**Hand-over after the visit: bench robot for training stations**

The customer builds vocational training stations and sells them through dealers. They need a small six-axis robot arm on a pedestal, with a pneumatic gripper. Students program it to serve tea: it takes a pot by its upright handle, lifts the lid by its loop, and pours. They expect 300 a year. It is a middle-priced product: cost matters, but it must look and move like an industrial robot.

What they need:

- Payload 3 kg, gripper included, with its centre up to 80 mm beyond the tool face. Reach 580 mm from the shoulder axis to the wrist centre.
- At least 200°/s on the three arm axes and 280°/s on the three wrist axes, through a full school day.
- The arm sweeps at least 280° about its upright axis. The tool turns a full turn each way.
- Repeatability 0.05 mm.
- Tool face to ISO 9409-1-31.5-4-M5. The gripper takes handles 8 to 25 mm thick.
- Existing lessons fix the arm's mounting face 170 mm above the table. The table has two slots 230 mm apart, with M8 slot nuts. The foot may cover 320 x 300 mm.
- Under 40 kg with pedestal and gripper, so that two people can place it.
- Indoors, IP30.
- The controller is in the station's cabinet, on 230 V. Cables and 5 bar air come up through the table behind the arm.
- Four air lines and ten low-power signals must be available near the wrist for other tools.
- Above the base, no motor cable may hang outside, where students could catch it.
- If power fails, the arm must hold its pose. After a normal switch-off it must still know its position.
- Dealers' fitters must reach motors, wearing parts and wrist wiring with hand tools.

Choice of processes and suppliers is open.

The designer's answer:

**What the arm must hold**

The worst static case is the arm stretched level. I estimate 5.4 kg for the lower arm, 3.3 for the elbow, 2.2 for the forearm and 1.4 for the wrist.

- Shoulder: 9.81 x (5.4 x 0.135 + 3.3 x 0.32 + 2.2 x 0.51 + 1.4 x 0.60 + 3 x 0.73) = 58 N m.
- Elbow: 25 N m by the same sum.
- Bend: 3 x 9.81 x 0.152 m, plus the wrist's own weight, is about 4.7 N m.

**1. Share the reach between two links**

The lower arm is 270 mm. The forearm lies 70 mm above the elbow axis and the wrist 302 mm ahead, so the second link is √(302² + 70²) = 310 mm. Together they give 580. A 200 mm lower arm would need 380 mm beyond the elbow and raise its torque from 25 to about 29 N m, close to the 31 available.

**2. Strain wave reducers on every axis**

Planetary gearheads cost less, but their backlash would reach the tool. Each strain wave unit also brings its own crossed roller bearing. Reducer ratings limit the continuous torque, except at the roll, where the motor does: 0.32 x 50 x 0.7 = 11 N m.

| Axis | Motor, ratio | Holding load, N m | Rated / peak, N m |
|---|---|---|---|
| Turret | 400 W, 120:1 | none | 67 / 167 |
| Shoulder | 400 W, 120:1 | 58 | 67 / 167 |
| Elbow | 200 W, 100:1 | 25 | 31 / 70 |
| Roll | 100 W, 50:1 | 4.7 | 11 / 33 |
| Bend | 50 W, 100:1 | 4.7 | 5.4 / 19 |
| Turn | 50 W, 80:1 | 3 kg up to 180 mm off axis | 5.4 / 16 |

Every motor has a brake. The shoulder's holds 1.3 x 120 = 156 N m.

**3. Hang the turret motor inside the cable loop**

Reducer, adapter and motor are 43 + 10 + 112 = 165 mm long, which sets the base's height. They hang in a central column. The harness rolls in the ring round it, up to 33 mm wide, in a loop 520 mm long. A hollow reducer would let the harness through the middle, but its motor would then stand beside the axis and need a belt or gears.

A lug under the swing plate meets a rubber-covered rib at ±166°, just past the ±165° range.

**4. Two cheeks: one drives, one carries cables**

The shoulder drive lies across the turret and turns one cheek. The other cheek runs on a 95 x 120 x 13 bearing, and the harness passes through its bore, under the motor. A single cheek would weigh less, but its solid reducers fill both joint axes and leave the harness no way through.

A bridge cast on the drive cheek joins the two with four M5 screws and two dowels. The cable side's outer bearing rings slide, so that cheek draws off.

**5. Put the elbow motor in the bridge**

In line with the elbow, reducer, adapter and motor would be 34 + 10 + 92 = 136 mm long. The cheeks stand 112 mm apart, and the harness needs part of that. So the motor lies in the bridge, 150 mm nearer the shoulder, and a 5 mm pitch belt drives the elbow. A slotted plate tensions it.

**6. Keep the forearm's centre open**

The roll reducer has a hollow shaft with an acetal sleeve for the wrist harness. A 38 to 40 tooth spur pair drives it. A belt round that shaft could not be changed without pulling the harness out. The pair's 0.1 mm backlash becomes 0.1 / 20 / 50 = 0.0001 rad at the output, or 0.015 mm at a load 152 mm off axis.

The bend motor lies across the forearm with a 3 mm pitch belt. The turn motor sits in line with the flange.

**7. A stiff pedestal**

With the arm stretched straight up and the shoulder at peak torque, the arm's inertia pushes with 167 x 5.94 kg m / 3.2 kg m² = 310 N. At the table that makes 167 + 310 x 0.46 = 310 N m. The 150 x 4 tube has a section modulus of 65,200 mm³, so it sees 5 MPa. A folded arm pushes harder, but even twice the load gives only 10 MPa. The 8 mm foot plate then works harder, where it leaves the tube: 620 / 0.24 m x 45 mm / 2,770 mm³ = 42 MPa, against a yield of 235. The tube's diameter serves stiffness. The 280 x 260 foot takes six M8 bolts.

**8. Grip the pot and reach its lid**

Two 16 mm pistons at 5 bar push about 100 N each, and a pinion keeps the jaws together. The silicone pads open from 0 to 32 mm, and an upright vee locates the handle. A hook bar on one finger lifts the lid. The other finger carries a side block.

**Making it at 300 a year**

- *Eight structural links:* sand cast A356 with drafted patterns and 2.5 mm machining allowance. Solid billets would waste most of their metal on these hollow shapes, and die-casting tools suit larger numbers.
- *Covers and connector box:* injection moulded PC-ABS, with screw wells formed in the mould. Both arm covers share one shape, as do both forearm covers.
- *Swing plate, adapters and input caps:* turned 6061.
- *Shafts and trunnions:* turned C45. The tool flange is stainless 303.
- *Brackets, motor plates, anchor plate, connector plate and bottom lid:* laser-cut sheet steel, bent where needed, zinc plated.
- *Pedestal:* S235, welded. The top is then faced from 10 to 8 mm, because welding pulls it out of flat.
- *Gripper mount, fingers and side block:* milled 6061. The hook bar is laser-cut 7075. Pads and turret buffer are pressed.
- *Cable sleeve:* turned acetal.

**Bought parts**

Servo motors with brakes and absolute encoders, reducers, bearings, belts, pulleys, spur gears, seals, connectors, air fittings and the gripper cylinder.

**Cables and hoses**

- The harnesses are tied on both sides of each joint that they cross, and never to a motor.
- The wrist harness wears first. It unplugs from the arm's under the elbow cover.
- A board in the connector box carries a 3.6 V cell that keeps the encoders' turn counts.
- Four 3 mm hoses reach the forearm. Two continue outside to the gripper and two ports are plugged.

**Assembly**

1. Fit the turret buffer and the first cable bracket, then lower drive 1 into the base. Add the swing plate and turret.
2. Fit drive 2, the drive cheek, the elbow housing with its reducer, then motor 3 and its belt.
3. Close the arm with the cable cheek and thread the main harness.
4. Add the roll housing with drive 4, then the forearm, tilt housing, bend reducer, wrist harness, bend motor, turn drive and flange.
5. Fit the board, connector box and plate, then the covers.
6. Bolt the arm to its pedestal and add the gripper.

For service, covers come off with hex keys. Motors 1 and 2 come out only after the link above is lifted off. Zero marks reset an axis after a flat cell.

**Check against the brief**

- Payload 3 kg: met on static torque. Shoulder and bend have only about 13% in hand. A pot in the pads hangs 114 mm beyond the tool face, so it must stay under (4.5 - 1.0) / (9.81 x 0.186) = 1.9 kg to load the bend no harder than that, and less for its sideways overhang. The reducer bearings' tilting load is to be confirmed.
- Reach: met, 580 mm.
- Speed: met on motor speed, 250°/s on the arm axes and at least 320°/s at the wrist. The fastest motor turns at 420 / 6 x 80 = 5,600 rpm, with 6,000 allowed. Through a school day it isn't shown: 200°/s already takes 200 / 6 x 120 = 4,000 rpm from motors 1 and 2, which are rated at 3,000. The lessons' mean speed and torque have to be worked out against the motors' and reducers' ratings, and the heating tested.
- Sweep: met, 330°.
- Tool turn: met at the drive, ±400°. The outside hoses' life over that range is to be tested.
- Repeatability: to be tested.
- Tool face: met, with four M5 on a 31.5 mm circle, a 20 mm recess and a 5 mm pin hole.
- Handles: met for opening. Lifting a lid, pouring and holding a full pot are to be tested. Holding it safely is missed: a burst gripper hose would drop a pot of hot tea. So before release the gripper's closing port needs a pilot-operated check valve with a hand release, which the model doesn't have. Its place and its pilot line from the opening hose have to be worked out. With the wrist bent right back, the port's present elbow, 13.5 mm tall, passes the forearm's air elbows by only about 4 mm, so a much taller valve can't stand there. How long the valve holds a full pot is to be tested too.
- Mounting height and slots: met, 170 mm and 230 mm.
- Foot: met, 280 x 260 mm.
- Mass: met, 34.2 kg by estimate.
- IP30: to be tested. The turret and roll gaps are 1 mm.
- 230 V supply, four air lines, ten signals: met. The gripper, when fitted, takes two of the air lines.
- Motor cables inside above the base: met. One power cable runs from the rear plug down to the table. The signal cable and air hoses also enter it behind the arm, as asked.
- Holding and position memory: met by brakes and cell. A broken belt would let the elbow or bend fall, and a stripped nylon motor gear the roll, since their brakes are in the motors. So both belts and that gear are changed, with the arm propped, at a fixed interval, well short of where they fail, which an endurance test must set before release.
- Hand-tool access: met, with the extra work on motors 1 and 2.
- Price: not costed. Quotes for the drives, castings and moulds are needed before release.

Weak spots that stay open:

- Reaching far back, the elbow cover can hit the connector box, so the controller must bar that zone, whose limits have to be worked out before release.
- The forearm's air elbows pass the bridge by about 10 mm at the elbow's lower limit, an estimate to be tested.
- The belts, the roll's nylon gear, the wrist harness and gripper hoses are wearing parts, whose lives are to be tested.

design.py (build123d, millimetres) builds the pieces and their assembly, and ends with product, the parts list, where each made piece names the folder of its shop programs. Its other words: bodies: what moves as one, the first standing still; joins: how the copies of a body hold; joints: a tree, each at 0 in the pose drawn; stops: copies that meet at the end of a range; couples: gears, screws, belts and cables; order: each copy with the way it comes from, and how far; show: about six seconds of the product at work; stands: false if it is held, hung or bolted down; mounted: what a wall, door or bench holds; part_of: the larger machine; yearly: how many are made in a year; spec: the ratings, loads, sizes and flows of such a product; turn: leaves its place by turning; drives: what moves each axis; tools: tool points with their payload; harnesses: wires and cables with their ends, holds and runs, cut to length; tolerances: datums, sizes and fits that matter, by piece. Part 1 of 5:

FILE: design.py
"""Six-axis training robot arm, 3 kg at 580 mm, on its pedestal, with a pneumatic gripper."""

import math
from functools import cache
from typing import NamedTuple

from build123d import *


# ---------------------------------------------------------------- how places and features are written

WAYS = {"+X": (1, 0, 0), "-X": (-1, 0, 0), "+Y": (0, 1, 0), "-Y": (0, -1, 0), "+Z": (0, 0, 1), "-Z": (0, 0, -1)}
ACROSS = {"+X": "+Y", "-X": "-Y", "+Y": "-X", "-Y": "+X", "+Z": "+X", "-Z": "+X"}
PITCH = {3: 0.5, 4: 0.7, 5: 0.8, 6: 1.0, 8: 1.25, 10: 1.5, 12: 1.0}  # ISO metric; M12 is the sockets' fine thread
CLEAR = {3: 3.4, 4: 4.5, 5: 5.5, 6: 6.6, 8: 9, 10: 11}  # ISO 273, medium
FLIP = Rot(180, 0, 0)


class Holes(NamedTuple):
    """Like holes. Each place lies on a hole's mouth, with its z out of the metal."""
    places: list
    d: float
    depth: float
    kind: str = "drilled"  # or tapped, reamed
    blind: bool = False
    sink: tuple = ()  # counterbore: diameter, depth


class Seat(NamedTuple):
    """A machined round recess with a flat floor. A fit is H7 and has a lead-in."""
    place: Location
    d: float
    depth: float
    fit: bool = False


class Pocket(NamedTuple):
    """A milled recess with round corners, or a slot with round ends."""
    place: Location
    length: float
    width: float
    corner: float
    depth: float


def at(way, x=0, y=0, z=0):
    """A place whose z points that way."""
    return Plane((x, y, z), WAYS[ACROSS[way]], WAYS[way]).location


def up(height):
    return Pos(0, 0, height)


def polar(radius, angle):
    return radius * math.cos(math.radians(angle)), radius * math.sin(math.radians(angle))


def ring(place, circle, count, start=0):
    return [place * Pos(*polar(circle / 2, start + 360 * k / count)) for k in range(count)]


def corners(place, length, width):
    return [place * Pos(i * length / 2, j * width / 2) for i, j in ((1, 1), (-1, 1), (-1, -1), (1, -1))]


def lifted(places, height):
    return [place * up(height) for place in places]


def opposite(places, height=0):
    """The same axes, seen from the other side."""
    return [place * up(height) * FLIP for place in places]


def slot(place, length, width, depth):
    return Pocket(place, length, width, width / 2, depth)


def mark(place, length, depth=1.5):
    """A zero mark. Each axis has a pair, which takes one 2 mm blade with the arm upright and the wrist straight"""
    return slot(place, length, 2, depth)


# ---------------------------------------------------------------- links

PEDESTAL_H = 170
TABLE_Z = 12  # the table's face, above the tips of the bolts that go into it
SHOULDER_Z = 290
LOWER_ARM = 270
ELBOW_OFFSET = 70
WRIST_X = 302
FLANGE_DROP = 72
STOCK = 2.5  # machining allowance of the castings
DRAFT, MOULD_DRAFT = 1.5, 0.6
LEAD_IN = 0.5
EDGE_BREAK = 0.5  # on cut edges that a hand meets; the small castings are tumbled instead
PLAY, WIDE_PLAY = 0.02, 0.12  # comes off every pilot; off the swing plate's
DOWEL_SLIP, DOWEL_PRESS, FOOT_DOWEL_PRESS = 5.02, 4.98, 5.98  # holes for the 5 and 6 mm m6 dowels
BOND, FLOAT = 0.03, 0.04  # gap for retaining compound; round a support bearing's outer ring, which slides in its seat
JOURNAL = {95: 94.96, 50: 50.01, 10: 10.005, 8: 8.005, 6: 6.005}  # by the bearing's bore: the milled one is bonded, the turned ones lie in the middle of k6
KEYS = {8: (2, 1.2, 1), 10: (3, 1.8, 1.4), 14: (5, 3, 2.3)}  # DIN 6885, by the shaft: width and height, depth in the shaft, depth in the hub
RUN = 0.06  # running clearance inside bought units
WELL_D, WELL_FLOOR, WELL_PLAY = 6.5, 3, 0.8  # round and under the heads of the covers' screws; round their shanks, for the mouldings' shrinkage
INSERT_D, INSERT_L = 4, 4  # M3 heat-set insert


# ---------------------------------------------------------------- bought drives

class Frame(NamedTuple):
    """A servo motor's frame: the standard 60 and 40 mm flanges."""
    size: float
    flange: float
    pilot: float
    circle: float
    screw: int
    screws: int
    shaft: float
    shaft_l: float
    land: float  # the shaft's shoulder, on which a seal can run
    rotor: float
    brake_l: float
    encoder_l: float
    ledge: float  # from the axis to the encoder cap's socket face
    sockets: tuple  # power and encoder socket, across that face


class Gear(NamedTuple):
    """A strain wave unit. Lengths run back from the output face."""
    d: float
    length: float
    circle: float
    screw: int
    screws: int
    nose_d: float  # the crossed roller bearing's outer ring
    nose_l: float
    out_d: float
    out_proud: float
    out_l: float
    out_circle: float
    out_screw: int
    out_screws: int
    out_bore: float
    cup_d: float
    oring: tuple


class Pulley(NamedTuple):
    pitch: int
    teeth: int
    width: float
    bore: float
    hub_d: float  # with a hub it has flanges; the plain one lets the belt slide on
    hub_l: float


class Spur(NamedTuple):
    teeth: int
    width: float
    bore: float
    hub_d: float
    hub_l: float


FRAME_60 = Frame(60, 7, 50, 70, 5, 4, 14, 30, 17, 34, 30, 24, 18, (-17, 17))
FRAME_40 = Frame(40, 6, 30, 46, 4, 2, 8, 25, 10, 21, 24, 18, 6, (-7, 10))
MOTORS = {400: (FRAME_60, 112), 200: (FRAME_60, 92), 100: (FRAME_40, 88), 50: (FRAME_40, 76)}  # watts: frame, length
MOTOR_PILOT_L = 2.5
SHAFT_FLAT = 0.5
TAIL_D = 8
END_TAPS = {8: (3, 8), 10: (4, 10), 14: (5, 12)}  # by the shaft: thread and depth for the screw that clamps its hubs
MOTOR_PLUGS = {"Micro-Fit 2x3": (10.3, 7.3, 6.2), "JST GH 7": (10.4, 4.6, 3.2)}  # both latch: power and brake (600 V), encoder; their sockets' sizes
GEAR_25 = Gear(107, 43, 96, 5, 8, 86, 18.5, 58, 4, 15, 42, 8, 8, 20, 64, (82, 2))
GEAR_17 = Gear(79, 34, 71, 4, 8, 63, 16.5, 38, 3, 12, 27, 5, 6, 13, 44, (54, 1.5))
GEAR_17H = Gear(80, 38, 72, 3, 8, 80, 10, 56, 10, 16, 44, 4, 8, 25, 44, ())  # hollow shaft
GEAR_14 = Gear(70, 20, 63, 3, 6, 55, 9, 40, 3, 7, 30, 3, 12, 13, 36, (38, 1))
WAVE = {GEAR_25: (22.7, 29.5, 40.5), GEAR_17: (17, 24, 33), GEAR_17H: (2, 26, 34.4), GEAR_14: (9.5, 12.5, 17.5)}  # wave generators: hub, cam, end
WAVE_HUB = {GEAR_25: (14, 26), GEAR_17: (10, 18), GEAR_14: (8, 16)}  # keyed bore, outside
OUTPUT_START = {GEAR_17H: 22.5, GEAR_14: 15}  # the angle of the output's first thread
CUP_WALL = 0.8
GEAR_25_RECESS = (77, 2.3)
GEAR_17_PILOT = (50, 2)
GEAR_14_RECESS = (56, 1.5)
HOLLOW_D, HOLLOW_BORE, HOLLOW_L = 25, 19, 57
ADAPTER_T = 10
SEAL_60, SEAL_40 = (FRAME_60.land, 28, 5), (FRAME_40.land, 18, 4)  # bore, outside, width
BEARING_61819, BEARING_61810, BEARING_6000, BEARING_688, BEARING_686 = (95, 120, 13), (50, 65, 7), (10, 26, 8), (8, 16, 5), (6, 13, 5)
WAVE_WASHER_T = 1
PULLEY_3_MOTOR, PULLEY_3_GEAR = Pulley(5, 24, 13, 14, 26, 6), Pulley(5, 24, 13, 10, 0, 0)
PULLEY_5_MOTOR, PULLEY_5_GEAR = Pulley(3, 20, 9, 8, 16, 8), Pulley(3, 20, 8, 8, 0, 0)
HTD = {3: (0.38, 1.25, 1.9, 1.2), 5: (0.57, 2.15, 3.2, 1.7)}  # pitch line over the tips, groove depth, groove width, belt's back
BELT_3, BELT_5 = 420, 267  # pitch lengths
SPAN_3, SPAN_5 = ((belt - p.pitch * p.teeth) / 2 for belt, p in ((BELT_3, PULLEY_3_GEAR), (BELT_5, PULLEY_5_GEAR)))
MODULE, PRESSURE_ANGLE, BACKLASH = 1, 20, 0.1
MOTOR_SPUR, INPUT_SPUR = Spur(38, 9, 8, 18, 6), Spur(40, 9, HOLLOW_D, 33, 6)
SPAN_4 = MODULE * (MOTOR_SPUR.teeth + INPUT_SPUR.teeth) / 2
SHOULDER_BUFFER_D, ELBOW_BUFFER_D, BUFFER_H, BUFFER_FLOOR = 24, 16, 7, 4
BUFFER_BUSH = (10, 4)  # its diameter, and how deep it is let into the casting, which takes the blow in place of the screw

# ---------------------------------------------------------------- cable brackets

SHEET_T = 1.5
BRACKET_W, BRACKET_FOOT, BRACKET_TIE = 20, 17, 22  # width, foot, height of the cable's centre
BRACKET_SCREW_Y = 11.5
BRACKET_SCREWS = [Pos(x, BRACKET_SCREW_Y) for x in (-5, 5)]
BRACKET_SLOT = (8, 3)
TRUNK_D, WRIST_TRUNK_D, BRANCH_D = 13.5, 10.5, 5
TIE_MOUNT, TIE_MOUNT_SCREW = (10, 2.5), Pos(0, 8, 1.5)
CLIP_T, CLIP_SCREWS = 1.6, [Pos(x, 0) for x in (-12.5, 12.5)]

# ---------------------------------------------------------------- pedestal (origin on the table)

FOOT_PLATE, FOOT_PLATE_T = (280, 260), 8
TOP_PLATE, TOP_PLATE_T, TOP_PLATE_R = 200, 8, 22
TOP_BLANK_T = 10  # the arm's seat is faced flat after welding
TUBE_D, TUBE_WALL = 150, 4
TUBE_L = PEDESTAL_H - FOOT_PLATE_T - TOP_PLATE_T
PEDESTAL_VENT = 120
TABLE_BOLTS = Holes([at("+Z", x, y, FOOT_PLATE_T) for y in (-115, 115) for x in (-120, 0, 120)], CLEAR[8], FOOT_PLATE_T)

# ---------------------------------------------------------------- base (origin: middle of the foot)

FOOT, FOOT_R, FOOT_BOLTS = 180, 18, 150
FOOT_T, FOOT_SEAT_Z = 15, 13.5
BASE_PARTING = 13
BARREL_R, BARREL_TOP_R, BASE_H, BASE_WALL, BASE_FLOOR, FOOT_BLEND = 89, 86, 165, 5, 15, 5
BOX_FACE_X, BOX_HALF, BOX_TOP = -118, 61, 149
BOX_MOUTH, BOX_MID_Z = (88, 104), 78
BASE_SOLE, BASE_RIM, BASE_BACK = at("-Z"), at("+Z", z=BASE_H), at("-X", BOX_FACE_X)
COLUMN_BORE_R, COLUMN_R, COLUMN_ROOT_R, COLUMN_HEAD_R, COLUMN_TOP = 42, 50, 55, 58, 130
PLUG_WINDOW, PLUG_WINDOW_Z = (46, 18), 23
DRIVE_1 = Pos(0, 0, 169) * Rot(0, 0, -90)
STACK_25 = GEAR_25.length + ADAPTER_T
DECK_Z = DRIVE_1.position.Z - STACK_25
BASE_GEAR_SEAT = Seat(at("+Z", z=COLUMN_TOP), GEAR_25.d, COLUMN_TOP - DECK_Z, True)
BASE_COLUMN_FACE = Seat(at("+Z", z=COLUMN_TOP + STOCK), 2 * COLUMN_HEAD_R + 4, STOCK)
BASE_GEAR_TAPS = Holes(ring(DRIVE_1 * up(-STACK_25), GEAR_25.circle, GEAR_25.screws), 5, 12, "tapped", True)
BASE_BOLTS = Holes(corners(at("+Z", z=FOOT_SEAT_Z), FOOT_BOLTS, FOOT_BOLTS), CLEAR[10], FOOT_SEAT_Z)
BASE_SPOT_FACES = Holes(lifted(BASE_BOLTS.places, FOOT_T - FOOT_SEAT_Z), 22, FOOT_T - FOOT_SEAT_Z)
BASE_PINS = Holes([at("-Z", -55, y) for y in (-80, 80)], 6.02, 9, "reamed", True)
PEDESTAL_PINS = Holes(opposite(BASE_PINS.places), FOOT_DOWEL_PRESS, TOP_PLATE_T, "reamed")
BASE_LID_SEAT = Seat(at("-Z"), 104, 3.5)
BASE_LID_TAPS = Holes(ring(at("-Z", z=BASE_LID_SEAT.depth), 95, 4, 45), 3, 6, "tapped", True)
LOOP_R, LOOP_ANGLE, LOOP_L = 61, 200, 520  # the brackets and the length of the cable loop round axis 1
BASE_BRACKET = Rot(0, 0, LOOP_ANGLE - 90) * Pos(0, LOOP_R, BASE_FLOOR)
BASE_BRACKET_TAPS = Holes(opposite([BASE_BRACKET * p for p in BRACKET_SCREWS], -BASE_FLOOR), 3, BASE_FLOOR, "tapped")
BASE_BOX_TAPS = Holes([at("-X", BOX_FACE_X, y, z) for y in (-49.5, 49.5) for z in (39, 125)], 4, 10, "tapped", True)
BASE_BOARD_TAPS = Holes([at("-X", BOX_FACE_X, 49.5, z) for z in (62, 102)], 3, 8, "tapped", True)
BASE_EARTH_TAP = Holes([at("-X", BOX_FACE_X, -49.5, 92)], 4, 10, "tapped", True)
LUG_ANGLE, LUG_HALF, LUG_R, LUG_Z = -25, 4.5, (88.5, 103.5), 155  # the stop lug under the swing plate's brim
STOP_1 = Rot(0, 0, LUG_ANGLE + 180) * up(BOX_TOP)  # the fixed stop that it meets: a rib and a post on the box's roof
STOP_1_RIB, STOP_1_POST_R, STOP_1_POST_D = 11, 110, 16
TURRET_BUFFER_HALF, TURRET_BUFFER_H = 9.3, 15  # degrees each way, which leaves 10 mm of rubber on the rib
BASE_MARK = mark(STOP_1 * Pos(STOP_1_POST_R, 0, BASE_H - BOX_TOP), 20)

# connector box and its plate
BOX_END_X, BOX_COVER_HALF, BOX_COVER_WALL = -178, 58, 2.5
BOX_COVER_Z = (18, 26, 138)  # underside at the base, underside at the plate, top
BOX_ENDS = list(zip((BOX_FACE_X, BOX_END_X), BOX_COVER_Z, (0.7, 0)))  # x, underside, and what the draft adds all round
BOX_WELL_D, BOX_POST_D, BOX_BLEND = 8, 12, BOX_COVER_WALL / 2  # the screws' wells and posts, and the round where a post or boss meets the wall
PLATE_T = 3
PLATE_FACE = at("-X", BOX_END_X - PLATE_T, 0, (BOX_COVER_Z[1] + BOX_COVER_Z[2]) / 2)
PLATE_SCREWS = corners(Location(), 102, 60)
BOX_INSERTS = Holes([PLATE_FACE * up(-PLATE_T) * p for p in PLATE_SCREWS], INSERT_D, 6)
POWER_SOCKET, SIGNAL_SOCKET = (Pos(23, 26), 35, 36.5), (Pos(-20, 32), 20, 20)  # place, shell, screw square
USER_SOCKET, EARTH_STUD = Pos(-8, -4), Pos(30, -8)
EARTH_NUT, TOOTHED_WASHER, RING_LUG_T = (4, 7, 3.2), (4.3, 8, 0.5), 0.8
AIR_INLETS = [Pos(36 - 18 * k, -36) for k in range(4)]
PLUG_KNEE, PLUG_DROOP = 40, 50
SOCKET_BACK, USER_BACK, USER_HEAD = 7, 10, 2.5
UNION, AIR_BORE, BULKHEAD_NUT = (11, 9), 2.5, (8, 10, 3)

# encoder board
BOARD, BOARD_T = (86, 50), 1.6
BOARD_HOLES = [(x, y) for x in (-39, 39) for y in (-21, 17)]
CELL_HOLDER = (-19.5, -14.5)
CELL_HOLDER_HOLES = [(CELL_HOLDER[0] + x, CELL_HOLDER[1] + y) for x, y in ((2.75, 6), (49.25, -6))]
BOARD_LIFT = 4.5
BOARD_PLATE_Y, BOARD_FOOT, BOARD_LEG, BOARD_RELIEF = 40, (56, 14), 54, 4.5
STANDOFF_D = 4.2
BOARD_PLACE = Plane((-145, BOARD_PLATE_Y - BOARD_LIFT, 82), (0, 0, -1), (0, -1, 0)).location

# ---------------------------------------------------------------- swing plate and turret (origin: middle of the foot)

BRIM_R, BRIM_Z, SWING_T = 105, 166, 9
SWING_SPIGOT_D, SWING_SPIGOT_H = 170, 4
TURRET_Z = BRIM_Z + SWING_T
SWING_TOP = TURRET_Z + SWING_SPIGOT_H
SWING_BORE = 22
SWING_PROFILE = [(SWING_BORE / 2, DRIVE_1.position.Z), (GEAR_25.out_d / 2, DRIVE_1.position.Z), (GEAR_25.out_d / 2, BRIM_Z, LEAD_IN),
                 (LUG_R[0], BRIM_Z), (LUG_R[0], LUG_Z, LEAD_IN), (LUG_R[1], LUG_Z, LEAD_IN), (LUG_R[1], BRIM_Z), (BRIM_R, BRIM_Z + 1.5),  # a ring, of which the lug is left
                 (BRIM_R, TURRET_Z, EDGE_BREAK), ((SWING_SPIGOT_D - WIDE_PLAY) / 2, TURRET_Z), ((SWING_SPIGOT_D - WIDE_PLAY) / 2, SWING_TOP, LEAD_IN), (SWING_BORE / 2, SWING_TOP)]
SWING_HUB_HOLES = Holes(ring(at("+Z", z=SWING_TOP), GEAR_25.out_circle, GEAR_25.out_screws), CLEAR[8], SWING_TOP - DRIVE_1.position.Z)
BRIM_SCREW_R = 95
SWING_RIM_HOLES = Holes([at("-Z", *polar(BRIM_SCREW_R, a), BRIM_Z) for a in range(-135, 136, 45)], CLEAR[5], SWING_T, sink=(10, 5))
SWING_PIN = Holes([at("-Z", -BRIM_SCREW_R, 0, BRIM_Z)], DOWEL_SLIP, SWING_T, "reamed")
SWING_WINDOWS = [Seat(at("-Z", *polar(62, a), BRIM_Z), 34, SWING_TOP - BRIM_Z) for a in (170, 110, 50, -50, -110)]  # the first passes the harness
SWING_BRACKET_R, SWING_BRACKET_SKEW = 59, 20  # it leads the cable loop outward, away from the reducer
SWING_BRACKET = Rot(0, 0, LOOP_ANGLE - 90) * Pos(0, SWING_BRACKET_R, BRIM_Z) * Rot(0, 0, SWING_BRACKET_SKEW) * Rot(0, 180, 0)
SWING_BRACKET_TAPS = Holes([SWING_BRACKET * p for p in BRACKET_SCREWS], 3, 8, "tapped", True)
SWING_MARK = mark(Rot(0, 0, LUG_ANGLE) * at("-Z", -BRIM_R - 1, 0, BRIM_Z), 6, SWING_T)
TURRET_SOLE = at("-Z", z=TURRET_Z)
DOME_EDGE, DOME_MID, DOME_TOP = (103, 186), (85, 201), (40, 214)
DRUM_R, TURRET_HALF, NECK_HALF, NECK_BLEND, TURRET_EDGE, TURRET_WALL = 65, 49, 53, 50, 6, 5.5
DRIVE_2 = at("+Y", 0, 82, SHOULDER_Z)
TURRET_DECK_Y, TURRET_DECK_T = DRIVE_2.position.Y - STACK_25, 12
TURRET_GEAR_FACE = Seat(at("+Y", 0, TURRET_HALF + 1, SHOULDER_Z), GEAR_25.d + 4, 2)
TURRET_GEAR_SEAT = Seat(at("+Y", 0, TURRET_HALF - 1, SHOULDER_Z), GEAR_25.d, TURRET_HALF - 1 - TURRET_DECK_Y, True)
TURRET_GEAR_TAPS = Holes(ring(DRIVE_2 * up(-STACK_25), GEAR_25.circle, GEAR_25.screws), 5, TURRET_DECK_T, "tapped")
SPIGOT_END_Y, SPIGOT_COLLAR_D = -70, 101  # carries the cable cheek's bearing
SPIGOT_END = at("-Y", 0, SPIGOT_END_Y, SHOULDER_Z)
TURRET_CABLE_WAY = Seat(SPIGOT_END * Pos(0, -12.5), 64, 30)  # under the shoulder motor
ANCHOR_PLATE, ANCHOR_SCREWS, ANCHOR_SPACER_L = (90, 22, 3), ring(Location(), 79, 2), 14  # bridges the motor's back, and carries the harness's clip
ANCHOR_CLIP = Pos(0, -10, ANCHOR_PLATE[2])
ANCHOR_TAPS = Holes([ANCHOR_CLIP * p for p in CLIP_SCREWS], 3, ANCHOR_PLATE[2], "tapped")
TURRET_ANCHOR_TAPS = Holes([SPIGOT_END * p for p in ANCHOR_SCREWS], 4, 9, "tapped", True)
TURRET_FLAT = Pocket(at("-Y", -8, -BRIM_R, 189), 32, 17, 5.5, 6)  # a bare face on the dome's rim, for the calibration gauge
TURRET_MARK = mark(at("-Y", -59, -54, SHOULDER_Z), 13)
TURRET_PILOT = Seat(TURRET_SOLE, SWING_SPIGOT_D, SWING_SPIGOT_H + 1, True)
TURRET_RIM_TAPS = Holes(lifted(SWING_RIM_HOLES.places, -SWING_T), 5, 9.5, "tapped", True)
TURRET_PIN = Holes(lifted(SWING_PIN.places, -SWING_T), DOWEL_PRESS, 8, "reamed", True)
BUFFER_Y = -48
TURRET_BUFFER_TAPS = Holes([at("-Y", x, BUFFER_Y, SHOULDER_Z - 64) for x in (-37, 37)], 5, 13, "tapped", True, BUFFER_BUSH)
TURRET_BUFFER_SEATS = [Seat(p, SHOULDER_BUFFER_D + 2, 3) for p in lifted(TURRET_BUFFER_TAPS.places, 3)]

# ---------------------------------------------------------------- lower arm (origin on axis 2)

CHEEK_R, CHEEK_TOP_R, CHEEK_BLEND = 68, 50, 450
CHEEK_IN, CHEEK_RIM, CHEEK_WALL = 56, 78, 5
CHEEK_FLOOR, CHEEK_PAD, CHEEK_ELBOW_PAD, CHEEK_RING = 61.5, 62, 68, 75  # levels inside
CABLE_CHEEK_FACE = at("+Y", 0, -CHEEK_IN)
CHEEK_RIMS = {1: at("+Y", 0, CHEEK_RIM), -1: at("-Y", 0, -CHEEK_RIM)}
ARM_COVER_H = (28, 15)  # at the shoulder, at the elbow
ARM_CROWN = [(0, 0), (1, 0.3), (4, 0.58), (10, 0.8), (19, 0.94), (30, 1)]  # inset, share of the height
COVER_WALL = 2.2
ARM_COVER_SPOTS = [(i * x, z) for x, z in ((49, 44), (40, 242)) for i in (-1, 1)]
BRIDGE_Z = LOWER_ARM - SPAN_3
BRIDGE, BRIDGE_R, BRIDGE_BLEND, BRIDGE_ROOM = (92, 77), 8, 6, (65, 66)  # round a standard 60 frame motor
DRIVE_3 = at("-Y", 0, 20, LOWER_ARM)
INPUT_CAP_T, INPUT_BOSS_D, INPUT_BOSS_L = 6, 34, 17.5
HUB_Y, HUB_R, HUB_BELL_R = 92, 31, 50
CHEEK_GEAR_ROOMS = [Seat(at("-Y", 0, CHEEK_IN), GEAR_25.d + 3, 14), Seat(at("-Y", 0, CHEEK_IN + 14), GEAR_25.nose_d + 3, 9)]
CHEEK_HUB_SEAT = Seat(at("-Y", 0, DRIVE_2.position.Y - 3), GEAR_25.out_d, 3, True)
CHEEK_HUB_HOLES = Holes(ring(at("+Y", 0, HUB_Y), GEAR_25.out_circle, GEAR_25.out_screws), CLEAR[8], HUB_Y - DRIVE_2.position.Y)
CHEEK_ELBOW_FACE = Seat(at("-Y", 0, CHEEK_IN - STOCK, LOWER_ARM), 2 * CHEEK_TOP_R + 6, STOCK)  # the elbow's drum runs 1 mm from it
CHEEK_CAP_SEAT = Seat(at("-Y", 0, CHEEK_IN, LOWER_ARM), GEAR_17.d, 4, True)
CHEEK_CAP_HOLE = Seat(CHEEK_CAP_SEAT.place * up(-CHEEK_CAP_SEAT.depth), 40, CHEEK_ELBOW_PAD - CHEEK_IN - 3)  # passes the input pulley
CHEEK_GEAR_HOLES = Holes(ring(at("+Y", 0, CHEEK_ELBOW_PAD, LOWER_ARM), GEAR_17.circle, GEAR_17.screws), CLEAR[4], 8, sink=(8, 2))
CHEEK_POCKETS = {side: Pocket(at(way, 0, side * (CHEEK_PAD + 3), BRIDGE_Z), 88, 78, 6, 3) for side, way in ((1, "+Y"), (-1, "-Y"))}
MOTOR_3 = at("+Y", 0, CHEEK_PAD, BRIDGE_Z)
PLATE_3, PLATE_3_SLOTS = (86, 70, 5), (76, 32)
CHEEK_MOTOR_TAPS = Holes(corners(MOTOR_3, *PLATE_3_SLOTS), 4, 10, "tapped", True)
BELT_3_Y = 79
BRIDGE_SCREWS = (76, 44)
BRIDGE_TAPS = Holes(corners(at("-Y", 0, -CHEEK_IN, BRIDGE_Z), *BRIDGE_SCREWS), 5, 12, "tapped", True)
BRIDGE_PINS = Holes(ring(at("-Y", 0, -CHEEK_IN, BRIDGE_Z), BRIDGE_SCREWS[0], 2), DOWEL_PRESS, 7, "reamed", True)
CHEEK_BRIDGE_HOLES = Holes(opposite(BRIDGE_TAPS.places), CLEAR[5], CHEEK_PAD - CHEEK_IN)
CHEEK_BRIDGE_PINS = Holes(opposite(BRIDGE_PINS.places), DOWEL_SLIP, CHEEK_PAD - CHEEK_IN, "reamed")
CHEEK_COVER_TAPS = {side: Holes([at(way, x, side * CHEEK_RIM, z) for x, z in ARM_COVER_SPOTS], 3, 8, "tapped", True) for side, way in ((1, "+Y"), (-1, "-Y"))}
CHEEK_BEARING_SEATS = [Seat(at("+Y", 0, -CHEEK_IN), BEARING_61819[1] + FLOAT, -SPIGOT_END_Y - CHEEK_IN + WAVE_WASHER_T, True),
                       Seat(at("+Y", 0, -CHEEK_IN, LOWER_ARM), BEARING_61810[1] + FLOAT, BEARING_61810[2] + WAVE_WASHER_T, True)]
CHEEK_LIPS = [Seat(s.place * up(-s.depth), s.d - 6, 5) for s in CHEEK_BEARING_SEATS]
CHEEK_WINDOW = Pocket(at("+Y", 0, -CHEEK_IN, BRIDGE_Z + 9), 58, 46, 10, CHEEK_PAD - CHEEK_IN + 3)
CHEEK_BRACKET = at("-Y", 7, -CHEEK_PAD, BRIDGE_Z + 49) * Rot(0, 0, -90)
CHEEK_BRACKET_FACE = Seat(CHEEK_BRACKET * Pos(0, 9, 3), 30, 3)
CHEEK_BRACKET_TAPS = Holes([CHEEK_BRACKET * p for p in BRACKET_SCREWS], 3, CHEEK_PAD - CHEEK_IN, "tapped")
STOP_2_R, STOP_3_R = 74, 60
STOP_2_SPOTS = [polar(STOP_2_R, 90 + a) for a in (-24.5, 24.5)]
STOP_3_SPOTS = [(x, LOWER_ARM + z) for x, z in (polar(STOP_3_R, -50), polar(STOP_3_R, -90))]
SHOULDER_STOP_TAPS = Holes([at("+Y", x, -CHEEK_IN, z) for x, z in STOP_2_SPOTS], 8, CHEEK_ELBOW_PAD - CHEEK_IN, "tapped", sink=(14, 2))
ELBOW_STOP_TAPS = Holes([at("+Y", x, -CHEEK_IN, z) for x, z in STOP_3_SPOTS], 6, CHEEK_ELBOW_PAD - CHEEK_IN, "tapped")
CHEEK_MARKS = [mark(at("+Y", 1 - r, -CHEEK_IN, z), 8) for r, z in ((CHEEK_R, 0), (CHEEK_TOP_R, LOWER_ARM))]

# ---------------------------------------------------------------- elbow housing (origin on axis 3)

ELBOW_R, ELBOW_DRUM_HALF, ELBOW_HALF, ELBOW_EDGE, ELBOW_WALL = 50, 55, 47, 18, 4.5
ELBOW_REAR, ELBOW_FRONT, ELBOW_CHIN, ELBOW_TOP = -68, 104, 22, 138
ELBOW_FRONT_T = 10
SEAM_SLOPE = 29
SEAM = Pos(-20, 0, 62) * Rot(0, -SEAM_SLOPE, 0)  # where the cover meets the housing
ELBOW_COVER_TAPS = Holes([SEAM * Pos(u, v) for u in (-22, 102) for v in (-37.5, 37.5)], 3, 8, "tapped", True)
ELBOW_WEB_Y = 12
ELBOW_GEAR_ROOM = Seat(at("+Y", 0, ELBOW_DRUM_HALF), GEAR_17.d + 3, ELBOW_DRUM_HALF - DRIVE_3.position.Y - 2)
ELBOW_HUB_SEAT = Seat(at("+Y", 0, DRIVE_3.position.Y + 2), GEAR_17.out_d, 2, True)
ELBOW_HUB_HOLES = Holes(ring(at("+Y", 0, DRIVE_3.position.Y), GEAR_17.out_circle, GEAR_17.out_screws), CLEAR[5], DRIVE_3.position.Y - ELBOW_WEB_Y)
ELBOW_DATUM = Holes([at("+Y", 0, DRIVE_3.position.Y)], 10, ELBOW_HUB_HOLES.depth + 3, "reamed")  # sets the trunnion's seat in line with the reducer's
TRUNNION_PILOT, TRUNNION_BORE, TRUNNION_CIRCLE, TRUNNION_L = 37, 31, 43.5, 8
TRUNNION_PROFILE = [(TRUNNION_BORE / 2, -2, 1), ((TRUNNION_PILOT - PLAY) / 2, -2, LEAD_IN), ((TRUNNION_PILOT - PLAY) / 2, 0), (26.5, 0), (26.5, 1),
                    (JOURNAL[BEARING_61810[0]] / 2, 1), (JOURNAL[BEARING_61810[0]] / 2, TRUNNION_L, LEAD_IN), (TRUNNION_BORE / 2, TRUNNION_L, 2)]
TRUNNION_HOLES = Holes(ring(up(TRUNNION_L), TRUNNION_CIRCLE, 4, 45), CLEAR[3], TRUNNION_L)
ELBOW_TRUNNION = at("-Y", 0, -ELBOW_DRUM_HALF)
ELBOW_TRUNNION_SEAT = Seat(ELBOW_TRUNNION, TRUNNION_PILOT, 10, True)
ELBOW_WEB_FACE = Seat(at("-Y", 0, ELBOW_WEB_Y - 3), TRUNNION_PILOT - 0.5, 3)
ELBOW_TRUNNION_TAPS = Holes(ring(ELBOW_TRUNNION, TRUNNION_CIRCLE, 4, 45), 3, 8, "tapped")
ELBOW_BUFFER_TAPS = Holes([at("-Y", x, BUFFER_Y, z) for x, z in (polar(STOP_3_R, 35), polar(STOP_3_R, 145))], 5, 13, "tapped", True, BUFFER_BUSH)
ELBOW_BUFFER_SEATS = [Seat(p, ELBOW_BUFFER_D + 2, 3) for p in lifted(ELBOW_BUFFER_TAPS.places, 3)]
ELBOW_MARK = mark(ELBOW_TRUNNION * Pos(3 - ELBOW_R, 0), 8)
ELBOW_SHELF = Pos(12, 17.5, 48)  # over the reducer, for two cable brackets
ELBOW_SHELF_FACE = Pocket(ELBOW_SHELF * up(STOCK), 60, 24, 8.5, STOCK)
ELBOW_BRACKETS = [ELBOW_SHELF * Pos(14, -BRACKET_SCREW_Y, SHEET_T) * Rot(0, 180, 0), ELBOW_SHELF * Pos(-14, BRACKET_SCREW_Y) * Rot(0, 0, 180)]  # one hangs, one stands
ELBOW_BRACKET_TAPS = Holes([*opposite([ELBOW_BRACKETS[0] * p for p in BRACKET_SCREWS], SHEET_T), *[ELBOW_BRACKETS[1] * p for p in BRACKET_SCREWS]], 3, 6, "tapped", True)
ELBOW_MOUTH = Pocket(at("+X", ELBOW_FRONT, 0, 88), 66, 88, 6.5, 16)  # passes the roll motor
ROLL_SCREWS = 76
ELBOW_FRONT_TAPS = Holes(corners(at("+X", ELBOW_FRONT, 0, ELBOW_OFFSET), ROLL_SCREWS, ROLL_SCREWS), 5, 10, "tapped", True)
ELBOW_PINS = Holes([at("+X", ELBOW_FRONT, y, ELBOW_OFFSET - 24) for y in (-41, 41)], DOWEL_PRESS, 6, "reamed", True)

# roll housing, with drive 4
ROLL_FRONT, ROLL_FRONT_R, ROLL_LUG = 142, 38, 12
DRIVE_4 = at("+X", 145, 0, ELBOW_OFFSET)
ROLL_LIP_X = DRIVE_4.position.X - GEAR_17H.nose_l
ROLL_GEAR_SEAT = Seat(at("-X", ELBOW_FRONT, 0, ELBOW_OFFSET), GEAR_17H.d, ROLL_LIP_X - ELBOW_FRONT, True)
ROLL_MOUTH = Seat(at("-X", ROLL_LIP_X, 0, ELBOW_OFFSET), GEAR_17H.out_d + 2, ROLL_FRONT - ROLL_LIP_X + 3)
ROLL_GEAR_TAPS = Holes(ring(at("+X", ROLL_FRONT, 0, ELBOW_OFFSET), GEAR_17H.circle, GEAR_17H.screws, 22.5), 3, ROLL_FRONT - ROLL_LIP_X, "tapped")
ROLL_HOLES = Holes(opposite(ELBOW_FRONT_TAPS.places), CLEAR[5], ROLL_LUG)
ROLL_NOTCHES = [Pocket(p, 31, 31, 5.5, ROLL_FRONT - ELBOW_FRONT - ROLL_LUG) for p in corners(at("+X", ROLL_FRONT, 0, ELBOW_OFFSET), ROLL_SCREWS + 20, ROLL_SCREWS + 20)]
ROLL_PINS = Holes(opposite(ELBOW_PINS.places), DOWEL_SLIP, 7, "reamed", True)
ROLL_MARK = mark(at("+X", ROLL_FRONT, 0, ELBOW_OFFSET + 46) * Rot(0, 0, 90), 10)
SPACER_L = 25
PLATE_4, PLATE_4_SLOTS = (64, 41, 4), [(x, y) for x in (-26, 26) for y in (1, 13)]
MOTOR_4 = at("+X", ELBOW_FRONT - SPACER_L - PLATE_4[2], 0, ELBOW_OFFSET + SPAN_4)
ROLL_SPACER_TAPS = Holes(opposite([MOTOR_4 * Pos(*p) for p in PLATE_4_SLOTS], PLATE_4[2] + SPACER_L), 3, 8, "tapped", True)
SPUR_X = 93.5

# ---------------------------------------------------------------- forearm (origin on axis 4, over axis 3)

FOREARM_REAR, FOREARM_REAR_HALF, FOREARM_NECK_R, FOREARM_TIP_R = 143, 45, 46, 42.5
FOREARM_RIM, FOREARM_CROWN, FOREARM_WALL = 50, 2.5, 4.5
FORK_HALF, FORK_ROOT, FORK_RELIEF, FORK_WEB, FORK_TRAY = 33, 36, 38, 38, 42  # from the middle: hubs, gap at the root, gap further out, drive's seats, trays' floors
FORK_X, FORK_RELIEF_X = 229, 244
FOREARM_ROOM_X, FOREARM_BOSS_X, FOREARM_BOSS_D = (156, 222), 157, 52
FOREARM_COVER_X, FOREARM_COVER_H = 152, 18
FOREARM_FACETS = [(0, 0), (1.5, 0.33), (5.5, 0.66), (11, 0.9), (17, 1)]  # inset, share of the height
FOREARM_COVER_SPOTS = [(x, side * z) for x, z in ((161, 34), (250, 33)) for side in (1, -1)]
FOREARM_COVER_TAPS = {side: Holes([at(way, x, side * FOREARM_RIM, z) for x, z in FOREARM_COVER_SPOTS], 3, 8, "tapped", True) for side, way in ((1, "+Y"), (-1, "-Y"))}
FOREARM_HUB_SEAT = Seat(at("-X", FOREARM_REAR), GEAR_17H.out_d, DRIVE_4.position.X - FOREARM_REAR, True)
FOREARM_HUB_T = FOREARM_BOSS_X - DRIVE_4.position.X
FOREARM_HUB_HOLES = Holes(ring(at("-X", DRIVE_4.position.X), GEAR_17H.out_circle, GEAR_17H.out_screws, OUTPUT_START[GEAR_17H]), CLEAR[4], FOREARM_HUB_T)
FOREARM_SCREW_SEAT = Pocket(at("-Y", FOREARM_BOSS_X + 9.5, -FOREARM_RIM), 19, 64, 8, FOREARM_RIM + FOREARM_BOSS_D / 2 + 0.5)
SLEEVE_D, SLEEVE_PILOT, SLEEVE_BORE, SLEEVE_L, SLEEVE_CIRCLE = 17.5, 18, 15.5, 72, 27
SLEEVE_FLANGE, SLEEVE_NOSE, SLEEVE_TONGUE_Y = (35, 2), (19.5, 12), -5
SLEEVE_PROFILE = [(SLEEVE_BORE / 2, -SLEEVE_L, LEAD_IN), (SLEEVE_D / 2, -SLEEVE_L, 0.2), (SLEEVE_D / 2, -FOREARM_HUB_T), ((SLEEVE_PILOT - RUN) / 2, 1 - FOREARM_HUB_T),
                  ((SLEEVE_PILOT - RUN) / 2, 0), (SLEEVE_FLANGE[0] / 2, 0, 0.3), (SLEEVE_FLANGE[0] / 2, SLEEVE_FLANGE[1], 0.3), (SLEEVE_NOSE[0] / 2, SLEEVE_FLANGE[1]),
                  (SLEEVE_NOSE[0] / 2, SLEEVE_NOSE[1], 0.3), (SLEEVE_BORE / 2, SLEEVE_NOSE[1], 1)]
SLEEVE_HOLES = Holes(ring(up(SLEEVE_FLANGE[1]), SLEEVE_CIRCLE, 2), CLEAR[3], SLEEVE_FLANGE[1])
FOREARM_SLEEVE_HOLE = Holes([at("-X", DRIVE_4.position.X)], SLEEVE_PILOT, FOREARM_HUB_T)
FOREARM_SLEEVE_TAPS = Holes(ring(at("-X", DRIVE_4.position.X), SLEEVE_CIRCLE, 2), 3, FOREARM_HUB_T, "tapped")
ACCESS_D = 54  # the driver reaches the hub's screws through the fork
DRIVE_5 = at("-Y", WRIST_X, FORK_WEB - GEAR_14.nose_l)
FORK_GEAR_ROOM = Seat(at("+Y", WRIST_X, FOREARM_RIM), GEAR_14.d + 2, FOREARM_RIM - FORK_WEB)
FORK_GEAR_SEAT = Seat(at("+Y", WRIST_X, FORK_WEB), GEAR_14.nose_d, FORK_WEB - FORK_HALF + 1, True)
FORK_GEAR_TAPS = Holes(ring(at("+Y", WRIST_X, FORK_WEB), GEAR_14.circle, GEAR_14.screws), 3, FORK_WEB - FORK_HALF, "tapped")
FORK_BEARING_SEAT = Seat(at("-Y", WRIST_X, -FORK_TRAY), BEARING_61810[1] + FLOAT, FORK_TRAY - FORK_HALF + 1, True)
MOTOR_5_DROP = 15
MOTOR_5 = at("+Y", WRIST_X - math.sqrt(SPAN_5**2 - MOTOR_5_DROP**2), FORK_WEB, -MOTOR_5_DROP) * Rot(0, 0, 180)
PLATE_5, PLATE_5_SLOTS = (64, 40, 4), [(x, y) for x in (-26, 26) for y in (-9, 9)]
FORK_MOTOR_POCKET = Pocket(MOTOR_5 * up(FORK_TRAY - FORK_WEB + 1), 67, 42, 3.5, FORK_TRAY - FORK_WEB + 1)
FORK_MOTOR_TAPS = Holes([MOTOR_5 * Pos(*p) for p in PLATE_5_SLOTS], 3, 6.5, "tapped", True)
BELT_5_Y = 58
FORK_TIE = at("-Y", 228, -FORK_TRAY, 16)
FORK_TIE_TAP = Holes([FORK_TIE * Pos(0, TIE_MOUNT_SCREW.position.Y)], 3, 6, "tapped", True)
FOREARM_MARK = mark(at("-X", FOREARM_REAR, 0, FOREARM_REAR_HALF) * Rot(0, 0, 90), 10)
FORK_MARK = mark(at("+Z", WRIST_X, 41, FOREARM_TIP_R) * Rot(0, 0, 90), 14, 3)
AIR_X, AIR_DECK_Z, AIR_CEILING_Z = 188, 41, 35  # behind all that the gripper sweeps
AIR_DECK = Pocket(at("+Z", AIR_X - 10, 0, AIR_DECK_Z + 4), 38, 62, 6, 4)
AIR_PORTS = Holes([at("+Z", AIR_X, -21 + 14 * k, AIR_DECK_Z) for k in range(4)], 8.2, AIR_DECK_Z - AIR_CEILING_Z)
BULKHEAD_L, BULKHEAD_MOUTH = 9.5, at("+X", 11, 0, -6)
GRIPPER_LINES = (2, 4)  # the air lines in use; a plugged port between them leaves their elbows room to swivel
OUTLET_H, OUTLET_ANGLE = 25, 75  # their hoses pass beside the tilt housing's cap, and beside the gripper when it is bent back
USER_HOLE = Holes([at("+Z", AIR_X - 19, 0, AIR_DECK_Z)], 12.2, AIR_PORTS.depth)

# ---------------------------------------------------------------- tilt housing and flange (origin: wrist centre, tool down)

TILT_HALF, TILT_EDGE, TILT_SEAM, TILT_TOP = 31, 9, 28, 64
TILT_SIDE = (37, 46, 28)  # half widths at the face, at the belly and at the cap's top
TILT_ROOM_HALF, TILT_WEB_Y = 22, 24
FLANGE_T = 8
DRIVE_6 = at("-Z", z=FLANGE_T - FLANGE_DROP) * Rot(0, 0, 180)
TILT_FACE = FLANGE_T - FLANGE_DROP + GEAR_14.length
TILT_BORE = Seat(at("-Z", z=TILT_FACE), GEAR_14_RECESS[0], 13, True)
TILT_GEAR_TAPS = Holes(ring(at("-Z", z=TILT_FACE), GEAR_14.circle, GEAR_14.screws), 3, 6.5, "tapped", True)
TILT_HUB_SEAT = Seat(at("+Y", 0, TILT_HALF), GEAR_14.out_d, TILT_HALF - DRIVE_5.position.Y, True)
TILT_HUB_HOLES = Holes(ring(at("+Y", 0, DRIVE_5.position.Y), GEAR_14.out_circle, 6, OUTPUT_START[GEAR_14]), CLEAR[3], DRIVE_5.position.Y - TILT_WEB_Y)
TILT_DATUM = Holes([at("+Y", 0, DRIVE_5.position.Y)], 10, TILT_HUB_HOLES.depth + 3, "reamed")
TILT_TRUNNION = at("-Y", 0, -TILT_HALF)
TILT_TRUNNION_SEAT = Seat(TILT_TRUNNION, TRUNNION_PILOT, 10, True)
TILT_WEB_FACE = Seat(at("-Y", 0, TILT_WEB_Y - 3), TRUNNION_PILOT - 0.5, 3)
TILT_TRUNNION_TAPS = Holes(ring(TILT_TRUNNION, TRUNNION_CIRCLE, 4, 45), 3, TILT_HALF - TILT_ROOM_HALF, "tapped")
TILT_CAP_TAPS = Holes(ring(at("+Z", z=TILT_SEAM), 60, 2), 3, 8, "tapped", True)
TILT_CHANNEL, TILT_CHANNEL_Y = (18, 15), 27.5  # for the turn motor's cable
TILT_TIE_GROOVE = slot(TILT_TRUNNION * Pos(0, 22), 12, 3, 1.3)  # with its two holes it makes a bridge for a cable tie, which the trunnion covers
TILT_TIE_HOLES = Holes(ring(TILT_TIE_GROOVE.place, 9, 2), CLEAR[3], TILT_HALF - TILT_CHANNEL_Y)
TILT_MARKS = [mark(at("+Y", 41, TILT_HALF), 12), mark(at("-Z", -37.5, 0, TILT_FACE), 6)]
FLANGE_D, FLANGE_CIRCLE, FLANGE_RECESS = 40, 31.5, 20  # ISO 9409-1-31.5-4-M5
FLANGE_PROFILE = [(FLANGE_RECESS / 2, 0), (GEAR_14.out_d / 2, 0), (GEAR_14.out_d / 2, -2, 0.3), (22, -2, 0.3), (22, 2, 0.3), ((FLANGE_D - 0.02) / 2, 2),
                  ((FLANGE_D - 0.02) / 2, FLANGE_T, LEAD_IN), (FLANGE_RECESS / 2, FLANGE_T, LEAD_IN)]
FLANGE_TAPS = Holes(ring(up(FLANGE_T), FLANGE_CIRCLE, 4, 45), 5, FLANGE_T, "tapped")
FLANGE_PIN = Holes(ring(up(FLANGE_T), FLANGE_CIRCLE, 1), 5, FLANGE_T, "reamed")
FLANGE_MARK = mark(Pos(24, 0, 2), 6)
FLANGE_HOLES = Holes([Pos(*polar(GEAR_14.out_circle / 2, a + b), FLANGE_T) for a in (90, 180, 270) for b in (-15, 15)], CLEAR[3], FLANGE_T, sink=(6, 3.5))

# ---------------------------------------------------------------- adapters, input caps and shafts (z = 0 on the face toward the reducer)


def adapter_profile(outside, frame, seal, spigot=()):
    """spigot: the diameter and height of what centres it in the reducer, where its rim doesn't."""
    back, lip, front = -ADAPTER_T, seal[0] / 2 + 2, spigot[1] if spigot else 0
    floor = back + MOTOR_PILOT_L + 0.5
    step = [((spigot[0] - PLAY) / 2, 0), ((spigot[0] - PLAY) / 2, front, 0.3)] if spigot else []
    return [(lip, front), (lip, floor + seal[2]), (seal[1] / 2, floor + seal[2]), (seal[1] / 2, floor, LEAD_IN), (frame.pilot / 2, floor), (frame.pilot / 2, back, LEAD_IN),
            (outside / 2, back, LEAD_IN), (outside / 2, 0, 0.3), *step]


class InputShaft(NamedTuple):
    """A belt's input shaft. One screw clamps pulley, spacer, main bearing, spacer and wave generator against its collar.
    Its tip runs in a second bearing in the reducer's output."""
    bearing: tuple
    pulley: float  # where the pulley's outer face, the main bearing, the wave generator, the collar and the tip's bearing begin
    main: float
    wave: float
    collar: float
    tip: float
    key_l: float

    @property
    def profile(self):
        r, tip_r, end = JOURNAL[self.bearing[0]] / 2, JOURNAL[BEARING_686[0]] / 2, self.tip + BEARING_686[2]
        return [(0, self.pulley + 0.5), (r, self.pulley + 0.5, 0.3), (r, self.collar), (r + 1.5, self.collar), (r + 1.5, self.collar + 1.5), (tip_r + 1, self.collar + 1.5),
                (tip_r + 1, self.tip), (tip_r, self.tip), (tip_r, end, LEAD_IN), (0, end)]

    @property
    def keyways(self):
        width, depth, _ = KEYS[self.bearing[0]]
        return [slot(at("+X", self.bearing[0] / 2 + 0.1, 0, z) * Rot(0, 0, 90), self.key_l, width, depth + 0.1) for z in ((self.wave + self.collar) / 2, self.pulley + 1.5 + self.key_l / 2)]

    @property
    def tap(self):
        return Holes([at("-Z", z=self.pulley + 0.5)], *END_TAPS[self.bearing[0]], "tapped", True)


ADAPTER_60_SPIGOT = (GEAR_25_RECESS[0], 2)
ADAPTER_60_PROFILE = adapter_profile(GEAR_25.d - 0.5, FRAME_60, SEAL_60, ADAPTER_60_SPIGOT)
ADAPTER_60_HOLES = Holes(ring(at("-Z", z=-ADAPTER_T), GEAR_25.circle, GEAR_25.screws), CLEAR[5], ADAPTER_T)
ADAPTER_60_TAPS = Holes(opposite(ring(up(-ADAPTER_T), FRAME_60.circle, FRAME_60.screws, 45)), 5, ADAPTER_T + ADAPTER_60_SPIGOT[1], "tapped")
GEAR_14_CAP_CIRCLE = 49
GEAR_14_BACK = GEAR_14.length - GEAR_14_RECESS[1]
ADAPTER_40_PROFILE = adapter_profile(GEAR_14_RECESS[0] - PLAY, FRAME_40, SEAL_40)
ADAPTER_40_HOLES = Holes(ring(at("-Z", z=-ADAPTER_T), GEAR_14_CAP_CIRCLE, 4, 45), CLEAR[3], ADAPTER_T)
ADAPTER_40_TAPS = Holes(opposite(ring(up(-ADAPTER_T), FRAME_40.circle, FRAME_40.screws)), 4, ADAPTER_T, "tapped")
# The elbow's belt pulls 110 N, which is 150 N on the 6000 and 40 N on the 686; the bend's 60 N, which is 90 N on the 688.
SHAFT_3 = InputShaft(BEARING_6000, DRIVE_3.position.Y + GEAR_17.length - BELT_3_Y - PULLEY_3_GEAR.width / 2, -16,
                     GEAR_17.length - WAVE[GEAR_17][2], GEAR_17.length - WAVE[GEAR_17][0], 22, 10)
SHAFT_5 = InputShaft(BEARING_688, DRIVE_5.position.Y + GEAR_14_BACK - BELT_5_Y - PULLEY_5_GEAR.width / 2, -BEARING_688[2],
                     GEAR_14_BACK - WAVE[GEAR_14][2], GEAR_14_BACK - WAVE[GEAR_14][0], 11, 6)

CAP_3_PROFILE = [(10.5, -INPUT_BOSS_L), (INPUT_BOSS_D / 2, -INPUT_BOSS_L, LEAD_IN), (INPUT_BOSS_D / 2, -INPUT_CAP_T), ((GEAR_17.d - PLAY) / 2, -INPUT_CAP_T, LEAD_IN),
                 ((GEAR_17.d - PLAY) / 2, 0, 0.3), (GEAR_17_PILOT[0] / 2, 0, LEAD_IN), (GEAR_17_PILOT[0] / 2, -2.5), (BEARING_6000[1] / 2, -2.5, LEAD_IN),
                 (BEARING_6000[1] / 2, SHAFT_3.main), (10.5, SHAFT_3.main)]
CIRCLIP_T, CIRCLIP_Z = 1.2, SHAFT_3.main + BEARING_6000[2]
CAP_3_GROOVE = (BEARING_6000[1], 27.2, CIRCLIP_Z, CIRCLIP_Z + CIRCLIP_T + 0.1)  # DIN 472, 26 x 1.2
CAP_3_HOLES = Holes(ring(Location(), GEAR_17.circle, GEAR_17.screws), CLEAR[4], INPUT_CAP_T)
CAP_5_T = 6
CAP_5_PROFILE = [(6.75, -CAP_5_T), ((GEAR_14_RECESS[0] - PLAY) / 2, -CAP_5_T, LEAD_IN), ((GEAR_14_RECESS[0] - PLAY) / 2, 0, 0.3), ((BEARING_688[1] + BOND) / 2, 0, 0.3),
                 ((BEARING_688[1] + BOND) / 2, SHAFT_5.main), (6.75, SHAFT_5.main)]
CAP_5_HOLES = Holes(ring(at("-Z", z=-CAP_5_T), GEAR_14_CAP_CIRCLE, 2, 90), CLEAR[3], CAP_5_T)

# ---------------------------------------------------------------- gripper (origin on the flange's face)

MOUNT = (50, 64, 14)
GRIPPER = (50, 94, 30)
GRIPPER_BOTTOM = -MOUNT[2] - GRIPPER[2]
PISTON_D, PISTON_X, PISTON_L, PINION_R = 16, 11, 52, 4
PISTON_Z = -MOUNT[2] - GRIPPER[2] / 2
JAW_SHUT, JAW_OPEN = 12, 4  # each jaw's travel from where it is drawn
FINGER_W, FINGER_IN, FINGER_OUT, FINGER_TOP, FINGER_TIP = 40, 16, 30, -56, -131
TANG_OUT, TANG_L = 21, 20
PAD = (36, 4, 32)
PAD_VEE = (12, 3)  # width and depth of the upright groove in which a pot's handle can't swivel
JAW_POST_Y = 22
JAW_TAPS = Holes([at("+Y", x, TANG_OUT, FINGER_TOP - TANG_L / 2) for x in (-7, 7)], 4, TANG_OUT - JAW_SHUT - 0.5, "tapped")
GRIPPER_PORTS = Holes([at("-Y", x, -GRIPPER[1] / 2, PISTON_Z + z) for x, z in ((PISTON_X, 4), (-PISTON_X, 0))], 5, 5, "tapped")
GRIPPER_FITTING_H = 9
MOUNT_HOLES = Holes(ring(at("-Z", z=-MOUNT[2]), FLANGE_CIRCLE, 4, 45), CLEAR[5], MOUNT[2], sink=(10, 5.5))
MOUNT_SLOT = Pocket(at("+Z", -FLANGE_CIRCLE / 2), 6.5, 5.05, 2.5, 6.3)  # the spigot centres, and the dowel only clocks
MOUNT_TAPS = Holes(corners(at("-Z", z=-MOUNT[2]), 43, 54), 3, 8, "tapped", True)
MOUNT_SPIGOT_H = 3
FINGER_HOLES = Holes(lifted(JAW_TAPS.places, FINGER_OUT - TANG_OUT), CLEAR[4], FINGER_OUT - TANG_OUT, sink=(8, 4))
HOOK_Z, HOOK, HOOK_END = -82, (98, 10, 6), 19
FINGER_TAPS = Holes([at("+Y", x, FINGER_OUT, HOOK_Z) for x in (-15, -5, 5, 15)], 3, 8, "tapped", True)
HOOK_HOLES = Holes([Pos(p.position.X, 0, HOOK[2]) for p in FINGER_TAPS.places], CLEAR[3], HOOK[2])
SIDE_BLOCK = (20, 26, 28)
SIDE_BLOCK_SLOT = Pocket(at("+X", FINGER_W / 2, FINGER_OUT + 12, HOOK_Z), 6.5, 20, 3.2, 1.5)
SIDE_BLOCK_HOLES = Holes(lifted(FINGER_TAPS.places[2:], SIDE_BLOCK[1]), CLEAR[3], SIDE_BLOCK[1], sink=(6, 7))


# ---------------------------------------------------------------- sketches and features that many pieces share


def polygon(points, plane=Plane.XY, radius=0):
    with BuildSketch(plane) as sketch:
        with BuildLine():
            Polyline(*points, close=True)
        make_face()
        if radius:
            fillet(sketch.vertices(), radius)
    return sketch.sketch


def disc(place, d):
    with BuildSketch(Plane(place)) as sketch:
        Circle(d / 2)
    return sketch.sketch


def slab(place, length, width, corner=0):
    with BuildSketch(Plane(place)) as sketch:
        if 2 * corner == width:
            SlotOverall(length, width)
        elif corner:
            RectangleRounded(length, width, corner)
        else:
            Rectangle(length, width)
    return sketch.sketch


def wedge(place, half_angle, reach):
    return polygon([(0, 0), polar(reach, -half_angle), polar(reach, half_angle)], Plane(place))


def hexagon(place, flats):
    with BuildSketch(Plane(place)) as sketch:
        RegularPolygon(flats / 2, 6, major_radius=False)
    return sketch.sketch


def chamfered(profile):
    """The corners of a turned section (r, z), where (r, z, c) is a corner with a chamfer c."""
    points = []
    for k, (r, z, *size) in enumerate(profile):
        for other in (profile[k - 1], profile[(k + 1) % len(profile)]) if size else ():
            share = size[0] / math.dist((r, z), other[:2])
            points.append((r + share * (other[0] - r), z + share * (other[1] - z)))
        if not size:
            points.append((r, z))
    return points


def half_section(profile):
    return polygon(chamfered(profile), Plane.XZ)


def band(bore, outside, z0, z1):
    """The half section of a plain ring."""
    return half_section([(bore / 2, z0), (outside / 2, z0), (outside / 2, z1), (bore / 2, z1)])


def block(xs, ys, zs, mode=Mode.ADD):
    with Locations((sum(xs) / 2, sum(ys) / 2, sum(zs) / 2)):
        Box(abs(xs[1] - xs[0]), abs(ys[1] - ys[0]), abs(zs[1] - zs[0]), mode=mode)


def pilot_drill(holes):
    """The drill that goes before the tap or reamer: its diameter, and how deep it cuts in full."""
    if holes.kind == "tapped":
        return round(holes.d - PITCH[holes.d], 1), holes.depth + holes.blind * 2 * PITCH[holes.d]
    if holes.kind == "reamed":
        return round(holes.d - 0.2, 1), holes.depth + holes.blind
    return holes.d, holes.depth


def drill(*patterns):
    for holes in patterns:
        r = holes.d / 2
        steps = [(holes.sink[0] / 2, 0), (holes.sink[0] / 2, -holes.sink[1]), (r, -holes.sink[1])] if holes.sink else [(r, 0)]
        steps.append((r, -holes.depth))
        d, depth = pilot_drill(holes)
        if holes.blind and d < holes.d:
            steps += [(d / 2, -holes.depth), (d / 2, -depth)]
        point = depth + holes.blind * d / 2 / math.tan(math.radians(70))
        with Locations(*holes.places):
            add(turned([(0, 0), *steps, (0, -point)]), mode=Mode.SUBTRACT)


def bore(*seats):
    for seat in seats:
        r = seat.d / 2
        mouth = [(r + LEAD_IN, 0), (r, -LEAD_IN)] if seat.fit else [(r, 0)]
        with Locations(seat.place):
            add(turned([(0, 0), *mouth, (r, -seat.depth), (0, -seat.depth)]), mode=Mode.SUBTRACT)


def mill(*pockets):
    for pocket in pockets:
        extrude(slab(*pocket[:4]), amount=-pocket.depth, mode=Mode.SUBTRACT)


def face_off(*places):
    """Takes away all that stands beyond each place."""
    for place in places:
        extrude(slab(place, 900, 900), amount=300, mode=Mode.SUBTRACT)


def break_edges(builder, *places):
    """Chamfers the outline of the flat face at each place."""
    for plane in map(Plane, places):
        face = builder.faces().filter_by(plane).filter_by(lambda f: plane.contains(f.center(), 0.01)).sort_by(SortBy.AREA)[-1]
        chamfer(face.outer_wire().edges(), EDGE_BREAK)


def turned(profile, *patterns):
    with BuildPart() as part:
        revolve(half_section(profile), Axis.Z)
        drill(*patterns)
    return part.part


def screw_posts(places, height):
    """Keeps a post for each screw out of a cover's room."""
    for place in places:
        extrude(disc(place * up(-2), WELL_D + 4), amount=height, taper=-MOULD_DRAFT, mode=Mode.SUBTRACT)


def well_pins(places, height, screw=3, d=WELL_D):
    """The mould's pins that leave a well for each screw."""
    mouth = d / 2 + (height - WELL_FLOOR) * math.tan(math.radians(MOULD_DRAFT))
    pin = turned([(0, 0), ((screw + WELL_PLAY) / 2, 0), ((screw + WELL_PLAY) / 2, WELL_FLOOR), (d / 2, WELL_FLOOR), (mouth, height), (0, height)])
    return [place * pin for place in places]
